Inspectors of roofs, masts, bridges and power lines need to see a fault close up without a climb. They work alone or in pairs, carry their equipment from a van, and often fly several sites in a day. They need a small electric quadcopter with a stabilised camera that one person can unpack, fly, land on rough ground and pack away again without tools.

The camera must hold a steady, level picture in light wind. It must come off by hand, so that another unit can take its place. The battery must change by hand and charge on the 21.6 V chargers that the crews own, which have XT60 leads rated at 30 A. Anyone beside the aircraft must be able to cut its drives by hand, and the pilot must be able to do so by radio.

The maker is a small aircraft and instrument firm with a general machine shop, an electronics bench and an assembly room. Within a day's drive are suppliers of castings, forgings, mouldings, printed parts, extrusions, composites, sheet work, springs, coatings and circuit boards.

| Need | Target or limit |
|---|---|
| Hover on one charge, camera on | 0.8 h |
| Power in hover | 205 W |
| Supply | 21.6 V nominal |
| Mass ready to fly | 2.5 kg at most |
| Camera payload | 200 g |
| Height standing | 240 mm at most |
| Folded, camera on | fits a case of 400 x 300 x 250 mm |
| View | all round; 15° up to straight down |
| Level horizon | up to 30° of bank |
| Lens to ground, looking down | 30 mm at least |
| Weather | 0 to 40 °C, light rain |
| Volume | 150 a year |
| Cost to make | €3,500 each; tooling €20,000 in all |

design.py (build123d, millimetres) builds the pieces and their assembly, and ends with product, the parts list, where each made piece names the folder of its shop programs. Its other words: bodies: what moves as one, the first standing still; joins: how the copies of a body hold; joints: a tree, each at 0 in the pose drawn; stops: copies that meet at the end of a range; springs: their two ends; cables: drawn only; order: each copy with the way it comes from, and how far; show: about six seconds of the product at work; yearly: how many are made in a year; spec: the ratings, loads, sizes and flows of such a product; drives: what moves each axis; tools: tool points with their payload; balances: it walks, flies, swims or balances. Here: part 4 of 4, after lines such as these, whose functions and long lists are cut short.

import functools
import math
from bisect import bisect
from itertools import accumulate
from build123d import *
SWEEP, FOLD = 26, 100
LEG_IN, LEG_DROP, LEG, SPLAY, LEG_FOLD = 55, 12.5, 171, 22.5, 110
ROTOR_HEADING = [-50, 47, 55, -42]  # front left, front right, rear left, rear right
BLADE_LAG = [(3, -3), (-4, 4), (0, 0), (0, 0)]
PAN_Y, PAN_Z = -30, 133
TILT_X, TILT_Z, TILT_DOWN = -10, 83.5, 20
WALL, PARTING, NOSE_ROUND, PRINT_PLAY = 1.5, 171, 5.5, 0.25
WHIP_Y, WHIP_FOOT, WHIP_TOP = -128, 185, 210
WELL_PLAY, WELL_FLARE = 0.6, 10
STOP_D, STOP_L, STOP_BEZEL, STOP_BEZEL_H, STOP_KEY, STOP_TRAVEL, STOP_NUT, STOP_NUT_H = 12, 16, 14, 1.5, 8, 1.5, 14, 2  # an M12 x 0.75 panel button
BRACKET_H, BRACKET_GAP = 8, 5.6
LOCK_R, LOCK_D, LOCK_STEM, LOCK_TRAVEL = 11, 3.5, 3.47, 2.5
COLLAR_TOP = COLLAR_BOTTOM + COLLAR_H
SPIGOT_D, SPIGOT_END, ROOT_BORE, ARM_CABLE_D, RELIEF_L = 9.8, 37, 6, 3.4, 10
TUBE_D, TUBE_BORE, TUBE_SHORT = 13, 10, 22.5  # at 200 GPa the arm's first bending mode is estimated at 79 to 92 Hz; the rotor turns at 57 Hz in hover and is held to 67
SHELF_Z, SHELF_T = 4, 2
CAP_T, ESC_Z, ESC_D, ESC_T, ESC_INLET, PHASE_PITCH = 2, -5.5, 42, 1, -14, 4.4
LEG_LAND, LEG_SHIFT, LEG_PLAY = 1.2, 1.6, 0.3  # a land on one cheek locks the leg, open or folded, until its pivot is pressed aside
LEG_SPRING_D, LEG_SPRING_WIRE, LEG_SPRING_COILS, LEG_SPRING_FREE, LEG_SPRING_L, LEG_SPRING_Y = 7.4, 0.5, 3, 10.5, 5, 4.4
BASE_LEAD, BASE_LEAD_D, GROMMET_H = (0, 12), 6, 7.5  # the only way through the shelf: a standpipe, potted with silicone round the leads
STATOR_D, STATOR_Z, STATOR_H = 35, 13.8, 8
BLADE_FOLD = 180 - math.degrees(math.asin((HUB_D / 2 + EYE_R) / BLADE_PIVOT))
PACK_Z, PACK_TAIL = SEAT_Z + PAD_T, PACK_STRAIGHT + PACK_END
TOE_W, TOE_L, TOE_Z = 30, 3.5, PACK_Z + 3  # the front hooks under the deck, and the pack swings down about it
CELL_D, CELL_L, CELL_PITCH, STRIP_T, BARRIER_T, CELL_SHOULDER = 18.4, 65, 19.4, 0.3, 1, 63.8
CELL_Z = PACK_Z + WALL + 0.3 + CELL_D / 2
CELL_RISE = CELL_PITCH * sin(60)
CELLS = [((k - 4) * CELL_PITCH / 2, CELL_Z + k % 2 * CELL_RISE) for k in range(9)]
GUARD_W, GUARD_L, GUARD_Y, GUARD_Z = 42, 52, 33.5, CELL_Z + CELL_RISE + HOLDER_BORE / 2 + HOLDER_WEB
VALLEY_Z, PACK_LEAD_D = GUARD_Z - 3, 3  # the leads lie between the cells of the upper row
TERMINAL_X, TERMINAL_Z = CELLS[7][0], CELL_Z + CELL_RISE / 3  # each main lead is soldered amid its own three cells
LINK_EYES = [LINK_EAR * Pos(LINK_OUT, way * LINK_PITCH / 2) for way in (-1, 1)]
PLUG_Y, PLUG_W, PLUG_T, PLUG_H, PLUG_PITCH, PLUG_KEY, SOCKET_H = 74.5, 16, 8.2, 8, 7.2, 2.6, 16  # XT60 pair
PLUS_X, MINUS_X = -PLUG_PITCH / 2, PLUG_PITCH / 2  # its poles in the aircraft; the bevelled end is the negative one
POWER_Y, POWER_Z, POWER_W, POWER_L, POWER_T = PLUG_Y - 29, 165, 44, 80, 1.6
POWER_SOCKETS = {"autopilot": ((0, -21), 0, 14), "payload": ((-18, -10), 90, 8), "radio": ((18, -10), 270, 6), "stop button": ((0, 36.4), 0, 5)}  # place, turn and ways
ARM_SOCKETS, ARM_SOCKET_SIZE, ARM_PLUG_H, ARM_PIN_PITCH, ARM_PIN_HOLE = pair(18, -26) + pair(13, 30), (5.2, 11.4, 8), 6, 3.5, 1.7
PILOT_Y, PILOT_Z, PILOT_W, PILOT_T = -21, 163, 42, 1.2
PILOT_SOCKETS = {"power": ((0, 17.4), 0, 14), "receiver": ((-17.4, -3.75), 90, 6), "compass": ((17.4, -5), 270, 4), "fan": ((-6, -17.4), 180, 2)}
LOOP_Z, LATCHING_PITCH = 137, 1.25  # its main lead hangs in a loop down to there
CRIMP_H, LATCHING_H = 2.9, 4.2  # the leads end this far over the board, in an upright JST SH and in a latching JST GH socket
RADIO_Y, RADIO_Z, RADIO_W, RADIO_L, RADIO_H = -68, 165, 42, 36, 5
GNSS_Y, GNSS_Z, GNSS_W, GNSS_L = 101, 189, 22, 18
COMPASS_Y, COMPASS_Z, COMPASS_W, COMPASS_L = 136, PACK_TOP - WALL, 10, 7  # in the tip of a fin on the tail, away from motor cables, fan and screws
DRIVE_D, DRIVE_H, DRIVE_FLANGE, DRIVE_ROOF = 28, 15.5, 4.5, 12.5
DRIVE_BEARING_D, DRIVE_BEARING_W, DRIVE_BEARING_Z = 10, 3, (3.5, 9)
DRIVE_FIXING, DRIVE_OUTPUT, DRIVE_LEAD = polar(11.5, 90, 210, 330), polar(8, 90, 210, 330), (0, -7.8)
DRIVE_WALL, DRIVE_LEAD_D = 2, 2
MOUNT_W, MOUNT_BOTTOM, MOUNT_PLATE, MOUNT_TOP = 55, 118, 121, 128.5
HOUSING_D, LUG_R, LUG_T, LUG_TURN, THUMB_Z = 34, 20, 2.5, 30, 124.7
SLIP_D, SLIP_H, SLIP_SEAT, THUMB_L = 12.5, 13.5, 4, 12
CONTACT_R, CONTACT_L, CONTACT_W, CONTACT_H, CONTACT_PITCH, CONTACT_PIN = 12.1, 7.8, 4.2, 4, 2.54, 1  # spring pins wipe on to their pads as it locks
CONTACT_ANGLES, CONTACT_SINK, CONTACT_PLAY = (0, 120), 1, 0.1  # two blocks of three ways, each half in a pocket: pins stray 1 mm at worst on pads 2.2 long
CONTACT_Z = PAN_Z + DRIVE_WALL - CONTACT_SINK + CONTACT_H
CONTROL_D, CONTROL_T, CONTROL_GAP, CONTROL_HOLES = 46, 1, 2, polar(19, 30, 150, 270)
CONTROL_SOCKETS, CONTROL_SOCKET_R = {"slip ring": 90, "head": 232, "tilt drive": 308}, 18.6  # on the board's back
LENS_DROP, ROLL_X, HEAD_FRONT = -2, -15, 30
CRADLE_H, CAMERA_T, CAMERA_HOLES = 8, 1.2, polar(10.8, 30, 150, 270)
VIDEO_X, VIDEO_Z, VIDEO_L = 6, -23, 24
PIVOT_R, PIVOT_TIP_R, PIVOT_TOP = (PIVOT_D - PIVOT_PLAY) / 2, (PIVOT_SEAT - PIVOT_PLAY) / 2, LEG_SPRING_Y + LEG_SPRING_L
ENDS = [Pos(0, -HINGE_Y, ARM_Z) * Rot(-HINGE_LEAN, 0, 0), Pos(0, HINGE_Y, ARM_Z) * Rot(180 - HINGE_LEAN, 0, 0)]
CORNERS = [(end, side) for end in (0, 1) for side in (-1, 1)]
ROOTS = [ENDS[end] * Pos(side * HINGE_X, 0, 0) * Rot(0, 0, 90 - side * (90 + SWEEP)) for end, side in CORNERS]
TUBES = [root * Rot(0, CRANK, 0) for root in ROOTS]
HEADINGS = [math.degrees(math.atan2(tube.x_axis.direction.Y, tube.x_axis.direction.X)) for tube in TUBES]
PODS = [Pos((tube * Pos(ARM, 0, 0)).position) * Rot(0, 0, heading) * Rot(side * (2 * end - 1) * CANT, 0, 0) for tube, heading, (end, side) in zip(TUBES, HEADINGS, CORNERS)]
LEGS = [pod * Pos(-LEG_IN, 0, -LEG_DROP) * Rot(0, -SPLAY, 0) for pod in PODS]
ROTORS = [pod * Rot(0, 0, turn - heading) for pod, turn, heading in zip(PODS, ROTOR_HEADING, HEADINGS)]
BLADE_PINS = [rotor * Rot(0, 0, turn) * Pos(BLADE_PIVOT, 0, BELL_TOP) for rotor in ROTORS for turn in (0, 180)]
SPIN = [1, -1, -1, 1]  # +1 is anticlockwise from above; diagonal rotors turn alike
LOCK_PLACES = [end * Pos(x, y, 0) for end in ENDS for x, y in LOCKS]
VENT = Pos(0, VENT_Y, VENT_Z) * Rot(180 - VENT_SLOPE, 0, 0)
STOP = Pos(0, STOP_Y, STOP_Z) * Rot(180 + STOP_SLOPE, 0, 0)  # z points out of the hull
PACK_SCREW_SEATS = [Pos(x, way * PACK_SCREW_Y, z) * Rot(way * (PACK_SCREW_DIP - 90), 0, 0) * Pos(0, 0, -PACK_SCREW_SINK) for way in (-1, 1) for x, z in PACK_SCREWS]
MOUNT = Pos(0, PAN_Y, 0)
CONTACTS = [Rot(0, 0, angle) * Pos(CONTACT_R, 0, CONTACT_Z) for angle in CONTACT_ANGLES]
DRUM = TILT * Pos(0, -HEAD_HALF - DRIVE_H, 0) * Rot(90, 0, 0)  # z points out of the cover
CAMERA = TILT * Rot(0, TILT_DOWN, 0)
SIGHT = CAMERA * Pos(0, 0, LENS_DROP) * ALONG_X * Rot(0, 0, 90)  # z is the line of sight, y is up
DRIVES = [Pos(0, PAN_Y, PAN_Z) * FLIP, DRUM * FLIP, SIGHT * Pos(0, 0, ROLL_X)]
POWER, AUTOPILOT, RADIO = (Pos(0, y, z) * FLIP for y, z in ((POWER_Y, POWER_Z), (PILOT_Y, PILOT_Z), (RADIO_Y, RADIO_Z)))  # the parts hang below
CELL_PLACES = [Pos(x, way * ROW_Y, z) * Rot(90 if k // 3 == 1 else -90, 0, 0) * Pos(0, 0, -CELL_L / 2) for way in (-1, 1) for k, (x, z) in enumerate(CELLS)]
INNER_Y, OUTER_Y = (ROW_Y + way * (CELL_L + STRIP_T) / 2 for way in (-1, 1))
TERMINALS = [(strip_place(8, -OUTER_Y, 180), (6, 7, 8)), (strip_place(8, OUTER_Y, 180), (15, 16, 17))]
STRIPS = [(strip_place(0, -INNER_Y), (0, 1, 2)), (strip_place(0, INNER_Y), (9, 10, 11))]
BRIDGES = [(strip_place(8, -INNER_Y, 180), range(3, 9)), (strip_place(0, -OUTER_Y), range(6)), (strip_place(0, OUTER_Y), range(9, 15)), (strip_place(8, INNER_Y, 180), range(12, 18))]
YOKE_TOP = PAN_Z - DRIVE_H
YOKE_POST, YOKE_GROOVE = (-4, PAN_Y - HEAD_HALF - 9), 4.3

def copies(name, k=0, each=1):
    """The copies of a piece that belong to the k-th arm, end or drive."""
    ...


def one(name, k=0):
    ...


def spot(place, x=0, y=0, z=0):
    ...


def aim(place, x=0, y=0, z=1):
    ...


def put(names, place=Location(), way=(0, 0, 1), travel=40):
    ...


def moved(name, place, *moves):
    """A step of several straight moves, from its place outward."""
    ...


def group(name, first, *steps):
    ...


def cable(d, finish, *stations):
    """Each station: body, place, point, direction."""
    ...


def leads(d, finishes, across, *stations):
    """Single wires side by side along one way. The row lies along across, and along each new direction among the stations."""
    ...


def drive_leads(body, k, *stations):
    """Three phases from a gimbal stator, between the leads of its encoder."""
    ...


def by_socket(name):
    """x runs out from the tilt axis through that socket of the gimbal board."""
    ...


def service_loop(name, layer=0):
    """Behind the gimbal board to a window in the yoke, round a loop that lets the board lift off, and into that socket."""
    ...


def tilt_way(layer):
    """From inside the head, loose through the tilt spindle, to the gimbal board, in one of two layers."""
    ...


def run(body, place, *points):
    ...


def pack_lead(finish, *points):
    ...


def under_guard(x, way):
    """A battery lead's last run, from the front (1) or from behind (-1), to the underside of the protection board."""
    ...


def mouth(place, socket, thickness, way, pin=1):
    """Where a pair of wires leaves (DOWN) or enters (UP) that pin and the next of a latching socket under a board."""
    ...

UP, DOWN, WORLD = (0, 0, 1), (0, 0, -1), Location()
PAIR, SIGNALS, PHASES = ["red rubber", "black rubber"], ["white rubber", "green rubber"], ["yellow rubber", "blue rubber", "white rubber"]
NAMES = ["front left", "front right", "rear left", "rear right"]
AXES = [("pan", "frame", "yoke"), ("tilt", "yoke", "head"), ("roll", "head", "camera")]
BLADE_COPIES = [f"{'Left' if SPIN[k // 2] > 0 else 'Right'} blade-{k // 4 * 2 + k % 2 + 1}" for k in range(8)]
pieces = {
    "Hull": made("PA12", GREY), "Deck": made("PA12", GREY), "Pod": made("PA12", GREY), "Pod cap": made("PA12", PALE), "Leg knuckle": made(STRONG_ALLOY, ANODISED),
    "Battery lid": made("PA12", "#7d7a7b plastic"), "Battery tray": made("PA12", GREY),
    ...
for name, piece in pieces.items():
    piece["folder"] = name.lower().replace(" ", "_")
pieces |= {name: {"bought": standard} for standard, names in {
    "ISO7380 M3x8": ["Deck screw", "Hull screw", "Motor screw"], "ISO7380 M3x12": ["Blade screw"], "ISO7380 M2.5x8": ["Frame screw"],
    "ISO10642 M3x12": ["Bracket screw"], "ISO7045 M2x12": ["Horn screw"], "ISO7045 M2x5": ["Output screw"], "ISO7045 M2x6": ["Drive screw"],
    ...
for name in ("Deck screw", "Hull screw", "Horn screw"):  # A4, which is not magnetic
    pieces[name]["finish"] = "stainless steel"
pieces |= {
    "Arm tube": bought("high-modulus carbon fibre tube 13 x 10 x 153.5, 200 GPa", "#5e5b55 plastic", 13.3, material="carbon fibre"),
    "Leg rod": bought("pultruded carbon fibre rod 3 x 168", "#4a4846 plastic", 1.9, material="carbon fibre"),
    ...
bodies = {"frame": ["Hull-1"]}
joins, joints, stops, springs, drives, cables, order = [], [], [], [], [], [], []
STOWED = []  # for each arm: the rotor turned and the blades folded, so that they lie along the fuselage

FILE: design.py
for k, (name, (end, side)) in enumerate(zip(NAMES, CORNERS)):
    root, pod_place, leg, lock = ROOTS[k], PODS[k], LEGS[k], LOCK_PLACES[k]
    arm, rotor = f"{name} arm", f"{name} rotor"
    inner, outer, shims = copies("Motor bearing inner", k, 2), copies("Motor bearing outer", k, 2), copies("Shaft shim", k, 2)
    bushes = copies("Hinge bush", k, 2)
    bodies[arm] = [*(one(n, k) for n in ("Arm root", "Arm cable sleeve", "Arm tube", "Pod", "Pod cap", "Speed controller", "Motor base", "Motor clamp", "Motor grommet", "Motor stator", "Leg spring")), *outer,
                   *copies("Cap screw", k, 3), *copies("Motor screw", k, 4)]
    bodies[rotor] = [*(one(n, k) for n in ("Motor bell", "Motor magnet ring", "Motor shaft", "Shaft clip", "Propeller hub")), *inner, *shims,
                     *(c for n in ("Blade sleeve", "Blade washer", "Blade friction ring", "Blade screw") for c in copies(n, k, 2))]
    bodies[f"{name} leg"] = [one(n, k) for n in ("Leg knuckle", "Leg pivot", "Leg rod", "Foot")]
    bodies[f"{name} lock"] = [one("Lock pin", k), one("Lock button", k)]
    joins += [[one(a, k), one(b, k), how] for a, b, how in (
        ("Arm tube", "Arm root", "glue"), ("Arm tube", "Pod", "glue"), ("Motor stator", "Motor base", "glue"), ("Motor magnet ring", "Motor bell", "glue"),
        ("Motor shaft", "Motor bell", "press"), ("Leg pivot", "Leg knuckle", "press"), ("Leg rod", "Leg knuckle", "glue"), ("Leg rod", "Foot", "glue"), ("Lock button", "Lock pin", "press"),
        ("Motor grommet", "Motor base", "press"), ("Arm cable sleeve", "Arm root", "press"))]
    # The inner rings are a push fit between bell and clip
    joins += [[c, one(seat, k), "press"] for parts, seat in ((outer, "Motor base"), (inner, "Motor shaft")) for c in parts]
    joins += [[bushes[0], one("Tapped bracket", end), "press"], [bushes[1], one("Sunk bracket", end), "press"]]
    joins += [[c, one("Propeller hub", k), "press"] for c in copies("Blade sleeve", k, 2)]
    joins += [[one("Bracket dowel", k), one("Sunk bracket", end), "press"]]  # a tap fit, shut in by deck and hull

    turn = side * (2 * end - 1) * (90 + FOLD - SWEEP) - 90 - ROTOR_HEADING[k] + HEADINGS[k]
    STOWED.append({f"{name} spin": round((turn + 180) % 360 - 180), **{f"{name} blade {n + 1} fold": (86, -86)[n] - BLADE_LAG[k][n] for n in (0, 1)}})
    joints += [
        {"name": f"{name} release", "type": "slide", "on": "frame", "moves": f"{name} lock", "at": spot(lock), "axis": aim(lock), "range": [0, LOCK_TRAVEL]},
        {"name": f"{name} fold", "type": "hinge", "on": "frame", "moves": arm, "at": spot(root), "axis": aim(root, 0, 0, side), "range": [0, FOLD],
         "after": {**STOWED[k], f"{name} release": LOCK_TRAVEL}, "holds_by": [one("Lock pin", k), one("Arm root", k)], "lifted": True},
        {"name": f"{name} spin", "type": "hinge", "on": arm, "moves": rotor, "at": spot(pod_place), "axis": aim(pod_place)},
        {"name": f"{name} leg", "type": "turn-slide", "on": arm, "moves": f"{name} leg", "at": spot(leg), "axis": aim(leg, 0, 1, 0), "range": {"slide": [-LEG_SHIFT, 0], "turn": [0, LEG_FOLD]},
         "after": {**STOWED[k], f"{name} release": LOCK_TRAVEL, f"{name} fold": FOLD, f"{name} leg.slide": -LEG_SHIFT}, "holds_by": [one("Leg knuckle", k), one("Pod", k)], "lifted": True},
    ]
    stops += [{"joint": f"{name} {joint}", "at": at, "between": between} for joint, ends, between in (
        ("fold", (0, FOLD), [one("Arm root", k), one("Tapped bracket", end)]), ("leg.turn", (0, LEG_FOLD), [one("Leg knuckle", k), one("Pod", k)]),
        ("leg.slide", (-LEG_SHIFT, 0), [one("Leg knuckle", k), one("Pod", k)]),
        ("release", (0,), [one("Lock pin", k), one("Arm root", k)]), ("release", (LOCK_TRAVEL,), [one("Lock button", k), one("Sunk bracket", end)])) for at in ends]
    for n in (0, 1):
        blade, place, reach = BLADE_COPIES[2 * k + n], BLADE_PINS[2 * k + n], [round(way * BLADE_FOLD - BLADE_LAG[k][n], 1) for way in (-1, 1)]
        bodies[f"{name} blade {n + 1}"] = [blade]
        joints.append({"name": f"{name} blade {n + 1} fold", "type": "hinge", "on": rotor, "moves": f"{name} blade {n + 1}", "at": spot(place), "axis": aim(place), "range": reach,
                       "holds_by": [one("Blade friction ring", 2 * k + n), blade]})
        stops += [{"joint": joints[-1]["name"], "at": at, "between": [blade, one("Propeller hub", k)]} for at in reach]
    springs.append({"copy": one("Lock spring", k), "from": ["frame", spot(lock, z=BRACKET_GAP)], "to": [f"{name} lock", spot(lock, z=COLLAR_TOP)]})
    springs.append({"copy": one("Leg spring", k), "from": [arm, spot(leg, y=LEG_SPRING_Y)], "to": [f"{name} leg", spot(leg, y=PIVOT_TOP)]})
    drives.append({"joint": f"{name} spin", "by": [one("Motor stator", k), one("Motor magnet ring", k)], "rated": 0.15, "peak": 0.22, "speed": 4020 * 6, "brake": False})

    order += [
        group(f"{name} bell", one("Motor bell", k), put(one("Motor shaft", k), pod_place, DOWN), put(one("Motor magnet ring", k), pod_place, DOWN), put(shims[1], pod_place, DOWN)),
        # A tube through the empty lower seat backs the upper inner ring while the shaft goes in; a flat punch then sets both rings of the lower bearing at once
        group(f"{name} motor", one("Motor base", k), put([outer[1], inner[1]], pod_place), put(one("Motor grommet", k), pod_place), put(one("Motor stator", k), pod_place),
              put(f"@{name} bell", pod_place), put([outer[0], inner[0]], pod_place, DOWN), put(shims[0], pod_place, DOWN), put(one("Shaft clip", k), ROTORS[k], (-1, 0, 0))),
        group(f"{name} leg", one("Leg knuckle", k), put(one("Leg rod", k), leg, DOWN), put(one("Foot", k), leg, DOWN)),
        group(arm, one("Arm root", k), put(one("Arm cable sleeve", k), TUBES[k], (1, 0, 0)), put(one("Arm tube", k), TUBES[k], (1, 0, 0)), put(one("Pod", k), TUBES[k], (1, 0, 0), 70),
              put(f"@{name} motor", pod_place), put(one("Motor clamp", k), pod_place, DOWN), put(copies("Motor screw", k, 4), pod_place, DOWN), put(one("Speed controller", k), pod_place, DOWN),
              put(one("Pod cap", k), pod_place, DOWN), put(copies("Cap screw", k, 3), pod_place, DOWN), moved(f"@{name} leg", leg, (0, -LEG_SHIFT, 0), (-35, 0, -20)),
              put(one("Leg spring", k), leg, (0, 1, 0)), put(one("Leg pivot", k), leg, (0, 1, 0))),
        *(group(f"{name} blade {n + 1}", one("Blade sleeve", 2 * k + n), put(one("Blade washer", 2 * k + n), pod_place), put(BLADE_COPIES[2 * k + n], pod_place),
                put(one("Blade friction ring", 2 * k + n), pod_place)) for n in (0, 1)),
        group(f"{name} propeller", one("Propeller hub", k), *(put(f"@{name} blade {n + 1}", pod_place, DOWN) for n in (0, 1))),
    ]

for end, name in enumerate(("front", "rear")):
    place, bushes = ENDS[end], copies("Hinge bush", end, 4)
    order += [
        group(f"{name} cheek", one("Tapped bracket", end), put(bushes[::2], place, DOWN)),
        group(f"{name} end", one("Sunk bracket", end), put(bushes[1::2], place), put(copies("Bracket dowel", end, 2), place),
              *(put(f"@{name} {hand} arm", place) for hand in ("left", "right")), put(copies("Lock pin", end, 2), place), put(copies("Lock spring", end, 2), place),
              put(f"@{name} cheek", place), put(copies("Bracket screw", end, 2) + copies("Horn screw", end, 2), place, DOWN), put(copies("Lock button", end, 2), place, DOWN)),
    ]

for k, (name, fixed, moving) in enumerate(AXES):
    place, inner, outer = DRIVES[k], copies("Drive bearing inner", k, 2), copies("Drive bearing outer", k, 2)
    bodies.setdefault(fixed, []).extend([*(one(n, k) for n in ("Drive base", "Drive stator", "Lead grommet", "Encoder")), *outer, *copies("Drive screw", k, 3)])
    bodies[moving] = [*(one(n, k) for n in ("Drive cup", "Drive magnet ring", "Drive spindle", "Spindle shim", "Spindle nut", "Lead sleeve", "Encoder magnet")), *inner, *copies("Output screw", k, 3)]
    joins += [[one(a, k), one(b, k), how] for a, b, how in (("Drive stator", "Drive base", "glue"), ("Encoder", "Drive base", "glue"), ("Drive magnet ring", "Drive cup", "glue"),
                                                             ("Drive spindle", "Drive cup", "press"), ("Encoder magnet", "Spindle nut", "glue"),
                                                             ("Lead sleeve", "Drive spindle", "press"), ("Lead grommet", "Drive base", "press"))]
    joins += [[c, one(seat, k), how] for parts, seat, how in ((outer, "Drive base", "press"), (inner, "Drive spindle", "glue")) for c in parts]
    joints.append({"name": name, "type": "hinge", "on": fixed, "moves": moving, "at": spot(place), "axis": aim(place),
                   **{"pan": {}, "tilt": {"range": [-30 - TILT_DOWN, 90 - TILT_DOWN]}, "roll": {"range": [-35, 35]}}[name]})
    drives.append({"joint": name, "by": [one("Drive stator", k), one("Drive magnet ring", k)], "rated": 0.02, "peak": 0.035, "speed": 200 if name == "pan" else 120, "brake": False})
    order += [
        group(f"{name} cup", one("Drive cup", k), put(one("Drive spindle", k), place), put(one("Drive magnet ring", k), place, DOWN), put(one("Lead sleeve", k), place),
              put(one("Spindle shim", k), place, DOWN)),
        group(f"{name} drive", one("Drive base", k), put([outer[0], inner[0]], place, DOWN), put([outer[1], inner[1]], place), put(one("Lead grommet", k), place),
              put(one("Drive stator", k), place), put(f"@{name} cup", place), *(put(one(n, k), place, DOWN) for n in ("Spindle nut", "Encoder magnet", "Encoder"))),
    ]
bodies["yoke"] += ["Yoke-1", "Slip ring rotor-1", "Gimbal board-1", *copies("Gimbal board screw", 0, 3), "Tilt cover-1", "Cover screw-1"]
bodies["head"] += ["Camera shell-1", "Camera lid-1", *copies("Head screw", 0, 3), "Video board-1", "Roll plate-1", "Lens hood-1", "Window-1"]
bodies["camera"] += ["Camera cradle-1", "Camera-1", *copies("Camera screw", 0, 3)]
bodies["stop key"] = ["Stop button key-1"]
joints.append({"name": "stop button", "type": "slide", "on": "frame", "moves": "stop key", "at": spot(STOP), "axis": aim(STOP), "range": [0, STOP_TRAVEL],
               "holds_by": ["Stop button-1", "Stop button key-1"]})

joins += [["Slip ring-1", "Pan housing-1", "glue"], ["Slip ring rotor-1", "Drive spindle-1", "glue"], ["Window-1", "Lens hood-1", "glue"], ["Foam washer-1", "Pan housing-1", "glue"],
          ["Fan-1", "Hull-1", "snap"], ["Cell cover-1", "Cell bridge-2", "glue"], ["Cell cover-2", "Cell bridge-3", "glue"],
          ["Heat sink-1", "Radio-1", "glue"], ["Satellite receiver-1", "Deck-1", "glue"], ["Whip aerial-1", "Deck-1", "glue"], ["Battery socket-1", "Power board-1", "solder"],
          ["Compass-1", "Deck-1", "glue"], ["Battery lid-1", "Deck-1", "snap"], ["Cell barrier-1", "Cell bridge-1", "glue"]]
joins += [[name, "Deck-1", "glue"] for name in (*copies("Battery pad", 0, 2), "Socket gasket-1")] + [["Protection board-1", c, "glue"] for c in copies("Cell holder", 1, 2)]
joins += [[c, other, "glue"] for c in copies("Board damper", 0, 4) for other in ("Deck-1", "Autopilot-1")]
joins += [[one("Cell", k), c, "glue"] for k in range(18) for c in (one("Cell ring", k), *copies("Cell holder", k // 9, 2))]
joins += [[name, "Camera shell-1", "glue"] for name in ("Roll plate-1", "Video board-1", "Lens hood-1")]  # bedded in silicone, which peels for repair
joins += [["Thumb screw insert-1", "Payload socket-1", "press"]]  # melted in with its knurl
joins += [[one("Arm socket", k), "Power board-1", "solder"] for k in range(4)]
joins += [[one("Arm plug", k), one("Arm socket", k), "press"] for k in range(4)]  # held by sprung contacts
joins += [[c, plate, "snap"] for c in copies("Gimbal damper", 0, 4) for plate in ("Hull-1", "Payload socket-1")]
joins += [[c, seat, "glue"] for name, seat in (("Gimbal connector", "Pan housing-1"), ("Gimbal plug", "Payload socket-1")) for c in copies(name, 0, 2)]
joins += [[c, "Battery tray-1", "glue"] for c in copies("Cell holder", 0, 4)]
joins += [[one(name, n), one("Cell", k), "weld"] for name, links in (("Cell terminal", TERMINALS), ("Cell strip", STRIPS), ("Cell bridge", BRIDGES)) for n, (_, cells) in enumerate(links) for k in cells]

FORE, AFT, LEFT, RIGHT = (0, -1, 0), (0, 1, 0), (-1, 0, 0), (1, 0, 0)
order += [
    group("roll unit", "@roll drive", put("Roll plate-1", SIGHT, DOWN), put(copies("Drive screw", 2, 3), SIGHT, DOWN), put("Camera cradle-1", SIGHT),
          put(copies("Output screw", 2, 3), SIGHT), put("Camera-1", SIGHT), put(copies("Camera screw", 0, 3), SIGHT, UP, 60)),
    group("hood", "Lens hood-1", put("Window-1", SIGHT)),
    # Each drive's leads go through ahead of it as crimped contacts; they are pushed into their plugs and plugged into the gimbal board last
    group("pan unit", "@pan drive", put("Pan housing-1"), put(copies("Drive screw", 0, 3)), put(["Slip ring-1", "Slip ring rotor-1"]), put("Foam washer-1"), put(copies("Gimbal connector", 0, 2))),
    group("gimbal", "Yoke-1", put("@pan unit"), put(copies("Output screw", 0, 3), way=DOWN), put("@tilt drive", way=AFT), put(copies("Drive screw", 1, 3), way=FORE),
          put("Camera shell-1", way=AFT), put(copies("Output screw", 1, 3), way=AFT), put("Video board-1", way=AFT, travel=60), put(["@roll unit", "@hood"], way=AFT, travel=60),
          put("Camera lid-1", way=AFT), put(copies("Head screw", 0, 3), way=AFT), put("Gimbal board-1", way=FORE), put(copies("Gimbal board screw", 0, 3), way=FORE),
          put("Tilt cover-1", way=FORE), put("Cover screw-1", way=FORE)),
    group("power", "Power board-1", put("Battery socket-1"), put(copies("Arm socket", 0, 4), way=DOWN)),
    group("deck", "Deck-1", put("Whip aerial-1"), put(["Satellite receiver-1", "Compass-1"], way=DOWN), put("@power", way=DOWN), put(copies("Power board screw", 0, 4), way=DOWN),
          put(copies("Board damper", 0, 4), way=DOWN), put("Autopilot-1", way=DOWN), put(copies("Autopilot snubber", 0, 4), way=DOWN), put(copies("Autopilot screw", 0, 4), way=DOWN),
          put("Radio-1", way=DOWN), put(copies("Radio screw", 0, 4), way=DOWN), put("Heat sink-1", way=DOWN), put([*copies("Battery pad", 0, 2), "Socket gasket-1"])),
    group("socket", "Payload socket-1", put("Thumb screw insert-1", way=AFT), put(copies("Gimbal plug", 0, 2), way=DOWN), put(copies("Gimbal damper", 0, 4))),
    group("hull", "Hull-1", put("Fan-1", VENT, DOWN, 60), put(["Stop button-1", "Stop button key-1"], STOP), put("Stop button nut-1", STOP, DOWN),
          put("@socket", way=DOWN), put(copies("Catch bar", 0, 2)), put(copies("Catch screw", 0, 4))),
    *(group(f"brick {row + 1}", one("Cell holder", 2 * row), put(copies("Cell", row, 9), way=FORE, travel=80), put(one("Cell holder", 2 * row + 1), way=AFT),
            *(put(one("Cell ring", k), CELL_PLACES[k]) for k in range(9 * row, 9 * row + 9)),
            *(put([one("Cell strip" if n != row else "Cell terminal", row), one("Cell bridge", 2 * row + 1 - n)], way=way) for n, way in enumerate((FORE, AFT))),
            put(one("Cell cover", row), way=(FORE, AFT)[row])) for row in (0, 1)),
    group("cells", "@brick 1", put("Cell barrier-1", way=AFT), put("@brick 2", way=AFT), put("Protection board-1")),
    group("battery", "Battery tray-1", put("@cells", travel=50), put("Battery plug-1"), put("Battery lid-1", travel=50),
          *(put(copies("Battery screw", end, 2), PACK_SCREW_SEATS[2 * end]) for end in (0, 1))),
    {"put": ["@front end"]}, put("Frame plate-1", way=LEFT), put(copies("Frame screw", 0, 4), way=LEFT), put("Frame plate-2", way=RIGHT), put(copies("Frame screw", 2, 4), way=RIGHT),
    put("@rear end", ENDS[1], FORE), put(copies("Frame screw", 1, 4), way=LEFT), put(copies("Frame screw", 3, 4), way=RIGHT),
    put("@deck", ENDS[0], UP, 60), put(copies("Deck screw", 0, 4), ENDS[0]), put(copies("Arm plug", 0, 4), way=DOWN),
    put("@hull", ENDS[0], DOWN, 60), put(copies("Hull screw", 0, 8), ENDS[0], DOWN), put(copies("Waist screw", 0, 4), way=DOWN, travel=50),
    {**put("@gimbal", way=DOWN), "turn": {"at": spot(MOUNT), "axis": [0, 0, 1], "angle": LUG_TURN}}, put("Thumb screw-1", way=AFT),
    *(put(names, PODS[k]) for k, name in enumerate(NAMES) for names in (f"@{name} propeller", copies("Blade screw", k, 2))),
    {**moved("@battery", WORLD, (0, TOE_L, 0.6), (0, 0, 50)), "turn": {"at": [0, -PACK_TAIL - 1.5, TOE_Z], "axis": [1, 0, 0], "angle": WELL_FLARE}},
]

# Supply rails
#   21.6 V, 9 A in hover and 29 A at most: the cells, through the 40 A protection board and the 30 A XT60 pair to the power board. Lifting the battery off isolates everything.
#   21.6 V, 4 x 7 A: the power board's soft-start switch to the four speed controllers, by the arm cables, which also carry each throttle signal.
#     The switch is on only while the stop button is latched in and the autopilot arms it, so the button and the radio's stop command each cut the drives.
#     A controller reads its shunt in every pulse and holds its current to 7 A; it stops when its signal ends.
#   12 V, 1.3 A at most, fused: power board to the gimbal board, through the slip ring. That board drives the pan, tilt and roll motors and reads their encoders.
#   5 V, 1.5 A: power board to radio and autopilot, and from there to receiver and fan. The autopilot makes 3.3 V for the compass, which it reads by I2C.
#     The gimbal board makes 5 V for the camera and the video board.
# The button's ring is green while a battery is in and red while the drives are live; the power board's sounder warns of arming and of a low battery.
# Each lift motor has three phase leads from its controller; it has no brake and no encoder. It lifts 5.6 N at 3400 rpm and 7.7 N at 4020 rpm, where its controller holds it; at 4800 rpm it would lift 11 N.
# Each arm cable is a star quad, 4 x 22 AWG round the signal core, whose fields cancel.
for k, (name, (end, side)) in enumerate(zip(NAMES, CORNERS)):
    arm, (x, y), way = f"{name} arm", ARM_SOCKETS[k], 2 * end - 1
    inboard = run("frame", WORLD, (x, POWER_Y + y + way * ARM_SOCKET_SIZE[1] / 2, POWER_Z - POWER_T - ARM_SOCKET_SIZE[2] - ARM_PLUG_H / 2, 0, way, 0)) + (
        run("frame", WORLD, (side * 11, 102, 165, -side * 0.25, 1, 1)) if end else
        run("frame", WORLD, (side * 22, -14, 151, *FORE), (side * 22, -45, 151, *FORE), (side * 19, -80, 155, *FORE), (side * 11, -101, 165, -side * 0.5, -1, 0.7)))
    cables += [
        cable(ARM_CABLE_D, "black rubber", *inboard, *run("frame", ENDS[end], (side * 5.5, 8.5, 0, *FORE), (side * 17, -3, 0, side, 0, 0), (side * 28, -3, 0, side, 0, 0), (side * 42, -2, 0, side, 0, 0)),
              *run(arm, TUBES[k], (10, 0, 0, *RIGHT), (SPIGOT_END, 0, 0, *RIGHT)), *run(arm, PODS[k], (-TUBE_SHORT - 2, 0, 0, *RIGHT), (ESC_INLET + 1.5, 0, ESC_Z + ESC_T + 1.7, 1, 0, -0.4))),
        *(cable(2, finish, *run(arm, PODS[k], (n * PHASE_PITCH, BASE_LEAD[1], ESC_Z + ESC_T, -0.4 * n, 0, 1), *((n * 1.05, BASE_LEAD[1] + (-0.6 if n else 1.2), z, *UP) for z in (SHELF_Z + 0.3, STATOR_Z - 1.7))))
          for n, finish in zip((-1, 0, 1), PHASES)),
    ]
PLUG_TOP, SLIP_TOP, BRIDGE_TOP = POWER_Z + SOCKET_H + PLUG_H, PAN_Z + DRIVE_WALL + SLIP_H, CELL_Z + CELL_RISE + 4
cables += [
    *(pack_lead(finish, (x, PLUG_Y, PLUG_TOP, *UP), (x + (to - x) / 4, PLUG_Y, 199, (to - x) / 19, -0.05, 1), (to, OUTER_Y - 2.5, VALLEY_Z + 0.3, *FORE), *under_guard(to, -1))
      for x, to, finish in ((PLUS_X, -CELL_PITCH, "red rubber"), (MINUS_X, 0, "black rubber"))),
    *(pack_lead(finish, (TERMINAL_X - 1, way * (OUTER_Y + PACK_LEAD_D / 2), TERMINAL_Z, -0.5, way * 0.4, 1), (CELL_PITCH + 3, way * (OUTER_Y + 5), 201, -0.45, 0, 1),
                (CELL_PITCH, way * (OUTER_Y - 4), VALLEY_Z + 0.3, 0, -way, 0), *under_guard(CELL_PITCH, -way)) for way, finish in ((-1, "black rubber"), (1, "red rubber"))),
    # Two wires, soldered through the ears of both bricks, put them in series
    *(cable(1.8, "tin", *run("frame", STRIPS[0][0] * eye, (0, 0, STRIP_T + 0.2, *DOWN), (0, 0, -BARRIER_T - STRIP_T - 0.2, *DOWN))) for eye in LINK_EYES),
    *(cable(0.8, "white rubber", *run("frame", WORLD, *start, (x, GUARD_Y - GUARD_L / 2 + 2, GUARD_Z - 0.4, 0, 1, 0.3))) for x, start in (
        (0, [(0, -INNER_Y - 0.6, BRIDGE_TOP - 1, 0, -0.1, 1), (0, 0.6, VALLEY_Z, 0, 1, 1)]), (2, [(1, INNER_Y + 0.6, BRIDGE_TOP - 1, 0, 0.3, 1)]),
        (-CELL_PITCH, [(CELLS[1][0] + 3.2, -INNER_Y - 0.5, BRIDGE_TOP - 2, 1, 0, 0.8), (-CELL_PITCH - 1, -INNER_Y - 0.5, VALLEY_Z, 1, 0, 0.5), (-CELL_PITCH, 2, VALLEY_Z + 0.6, 0, 1, 0.1)]))),
    *(cable(0.8, "white rubber", *run("frame", WORLD, (CELLS[3][0], way * (OUTER_Y + 0.6), BRIDGE_TOP - 1, *UP), (CELLS[3][0], way * (OUTER_Y + 0.6), GUARD_Z - 2.6, *UP),
                                      (CELLS[3][0], way * (OUTER_Y - 2.6), GUARD_Z + 0.6, 0, -way, 0), (CELLS[3][0], GUARD_Y + way * GUARD_L / 2, GUARD_Z + 0.6, 0, -way, 0))) for way in (-1, 1)),
    # Every lead of the autopilot is of loose silicone wires, and hangs in a bend, so that none bridges the foam
    *leads(0.7, PAIR, *mouth(POWER, POWER_SOCKETS["autopilot"], POWER_T, DOWN), *run("frame", WORLD, (7.5, 24.5, 151, *DOWN), (7.5, 10.5, LOOP_Z, *FORE), (7.5, -3.6, 151, *UP)),
           *mouth(AUTOPILOT, PILOT_SOCKETS["power"], PILOT_T, UP)),
    *leads(0.7, PAIR, *mouth(AUTOPILOT, PILOT_SOCKETS["receiver"], PILOT_T, DOWN), RIGHT,
           *run("frame", WORLD, (16, -14, 146, *AFT), (12.5, 15, 143, *AFT), (8, 78, 146, 0, 1, 0.2), (8, 91, 163, 0, 0.3, 1), (5, 96, GNSS_Z - 6, *UP))),
    *leads(0.7, PAIR, *mouth(AUTOPILOT, PILOT_SOCKETS["compass"], PILOT_T, DOWN), RIGHT,
           *run("frame", WORLD, (-16, -14, 146, *AFT), (-12.5, 15, 143, *AFT), (-8, 78, 146, 0, 1, 0.2), (-8, 91, 163, 0, 0.3, 1), (-3, 108, 179, 0.2, 1, 0.45), (0, 128, 184.5, 0, 1, 0.2),
                (0, COMPASS_Y - 2.7, 190, *UP), (0, COMPASS_Y - 2.7, COMPASS_Z - 1, *UP))),
    *leads(0.7, PAIR, *mouth(AUTOPILOT, PILOT_SOCKETS["fan"], PILOT_T, DOWN),
           *run("frame", WORLD, (8, -50, 145, *FORE), (12, -85, 144.5, *FORE), (10, -96, 152.5, 0, -1, 0.3), (10, -101, 151.5, 0, -1, -0.5))),
    *leads(0.9, PAIR, *mouth(POWER, POWER_SOCKETS["radio"], POWER_T, DOWN), RIGHT,
           *run("frame", WORLD, (-20, 24, 144, *FORE), (-21, -22, 143, *FORE), (-11, -43, 152, 0.4, -0.5, 1), (-8, RADIO_Y + RADIO_L / 2 - 1, 161.5, *FORE))),
    *leads(0.7, SIGNALS, *mouth(POWER, POWER_SOCKETS["stop button"], POWER_T, DOWN),  # with slack to lower the hull
           *run("frame", WORLD, (0, 66, 147, *FORE), (0, 59, 142, *DOWN), (0, 68, 137, *AFT), (0, 88, 152, 0, 0.25, 1), (0, 93.5, 165, *AFT)), *run("frame", STOP, (0, 0, -STOP_L, *UP))),
    cable(1.1, "black rubber", *run("frame", WORLD, (0, -85, 161.5, *FORE), (0, -104, 170, 0, -1, 0.6), (0, WHIP_Y + 6, 177, *FORE), (0, WHIP_Y, WHIP_FOOT - 2, *UP))),
    # One block of contacts carries the gimbal's supply; each has one way of the serial line
    *(wire for angle, place, pair_of in zip(CONTACT_ANGLES, CONTACTS, (PAIR, SIGNALS)) for turn in [MOUNT * Rot(0, 0, angle + 50)] for wire in leads(
        0.7, pair_of, aim(turn, *AFT), *run("frame", turn, (3, 0, SLIP_TOP, *UP), (6.2, 0, SLIP_TOP + 3.2, *RIGHT), (9.4, 0, SLIP_TOP, *DOWN), (10.5, 0, CONTACT_Z + 3, 0.3, 0, -1)),
        aim(place, *LEFT), *run("frame", MOUNT * place, (-1.5, CONTACT_W / 2, -2, *FORE)))),
    # The payload's lead has slack for the dampers, and to lower the hull
    *(wire for place, pair_of, row, pin, shift, start in ((CONTACTS[0], PAIR, FORE, 2, 0, [(20, -29, 147.2, 1, 0.3, -0.4)]),
                                                          (CONTACTS[1], SIGNALS, AFT, 7, 2.2, [(1, -18, 150, *RIGHT), (16, -17, 142, 1, 0.2, -0.2)]))
      for wire in leads(0.9, pair_of, aim(place, *row), *run("frame", MOUNT * place, (0, 0, CONTACT_PIN + CONTACT_H, *UP), (0, 0, CONTACT_PIN + CONTACT_H + WALL, *UP)),
                        FORE, *run("frame", WORLD, *start),
                        RIGHT, *run("frame", WORLD, (31 - shift, -5, 139, *AFT), (29 - shift, 47, 137, *AFT), (24.5 - shift, 54, 142, *UP), (21 - shift, 45, 147 + shift, 0, -1, 0.3)),
                        *mouth(POWER, POWER_SOCKETS["payload"], POWER_T, UP, pin))),
    *drive_leads("frame", 0, *run("frame", MOUNT, (*DRIVE_LEAD, SLIP_TOP + 0.5, *UP), (0, -4.4, SLIP_TOP + 4, *AFT), (0, -1, SLIP_TOP, *DOWN))),
    *leads(0.5, PAIR, RIGHT, *run("yoke", WORLD, (0, PAN_Y, PAN_Z - 4, *DOWN), (0, PAN_Y, YOKE_TOP + 0.3, *DOWN), (-0.5, PAN_Y - 3.6, YOKE_TOP - 3.3, -0.14, -1, 0),
                                  (YOKE_POST[0] + 0.4, YOKE_POST[1] + 2.6, YOKE_TOP - 3.3, -0.14, -1, 0), (YOKE_POST[0], YOKE_POST[1] - 1, YOKE_TOP - 7, *DOWN)),
           *run("yoke", DRUM, (6, 23.5, -6.5, 0, -1, -0.4), (4.5, 19.5, -11.8, -0.4, -1, -0.3), (2, 16.6, -9, -0.3, 0, 1), (0, CONTROL_SOCKET_R, DRIVE_WALL + CONTROL_GAP - CRIMP_H, *UP))),
    *drive_leads("yoke", 1, aim(by_socket("tilt drive"), 0, 1, 0), *run("yoke", by_socket("tilt drive"), (9, -3, 3, 1, 0.6, 0)), *service_loop("tilt drive")),
    *leads(0.5, PAIR, aim(CAMERA, *RIGHT), *run("head", CAMERA, (0, -14, VIDEO_Z + 1, *UP)), *tilt_way(-0.3)),
    *drive_leads("head", 2, *run("head", CAMERA, (-17.2, 0, LENS_DROP + DRIVE_LEAD[1], *LEFT), (-19.6, 0, -12.2, *DOWN), (-19.6, 0, -15.8, *DOWN), (-17.2, 0, -18.2, *RIGHT), (-6, 0, -18.2, *RIGHT)),
                 aim(CAMERA, *RIGHT), *run("head", CAMERA, (0, -6, -18.2, *FORE), (0, -11, -18.2, *FORE)), *tilt_way(0.3)),
    # The camera's own lead ends on the video board, which feeds it
    *leads(0.7, PAIR, AFT, *run("camera", DRIVES[2], (0, 0, DRIVE_H + CRADLE_H, *DOWN), (0, 0, DRIVE_BEARING_Z[1], *DOWN)),
           *run("head", CAMERA, (-17.5, 0, LENS_DROP, *LEFT), (-21, 0, -5.5, *DOWN), (-21, 3.5, -14, *DOWN), (-17.5, 3.5, -17.6, *RIGHT), (-8, 3.5, -17.8, *RIGHT), (-3, 3.5, VIDEO_Z + 1, *DOWN))),
]


def every(joint, value):
    return {f"{name} {joint}": value for name in NAMES}


def spun(turns):
    return {f"{name} spin": spin * 360 * turns for name, spin in zip(NAMES, SPIN)}

product = {
    "name": "Folding inspection quadcopter with gimbal camera",
    "yearly": 150,
    "pieces": pieces,
    "bodies": bodies,
    "joins": joins,
    "joints": joints,
    "stops": stops,
    "springs": springs,
    "drives": drives,
    "tools": [{"on": "Payload socket-1", "at": spot(MOUNT, z=MOUNT_BOTTOM), "payload_kg": 0.2}],  # the gimbal is itself that payload
    "balances": True,
    "cables": cables,
    "order": order,
    "show": [
        {"move": {**spun(3), "pan": 90, "tilt": 60, "roll": 25}, "seconds": 1.5, "steady": True},
        {"move": {**spun(6), "pan": -120, "tilt": -30, "roll": -25}, "seconds": 1.5, "steady": True},
        {"move": {**{joint: value + spun(7).get(joint, 0) for stowed in STOWED for joint, value in stowed.items()}, "pan": 0, "tilt": 0, "roll": 0}, "seconds": 1},
        {"move": {**every("release", LOCK_TRAVEL), **every("leg.slide", -LEG_SHIFT)}, "seconds": 0.3},
        {"move": every("leg.turn", 75), "seconds": 0.5},
        {"move": every("fold", 65), "seconds": 0.6},
        {"move": every("leg.turn", LEG_FOLD), "seconds": 0.3},
        {"move": every("fold", FOLD), "seconds": 0.5},
        {"move": {**every("release", 0), **every("leg.slide", 0)}, "seconds": 0.3},
    ],
    "spec": {"grams": 2270, "size": [None, None, 217], "volts": 21.6, "watts": 205, "run_hours": 0.8},
}
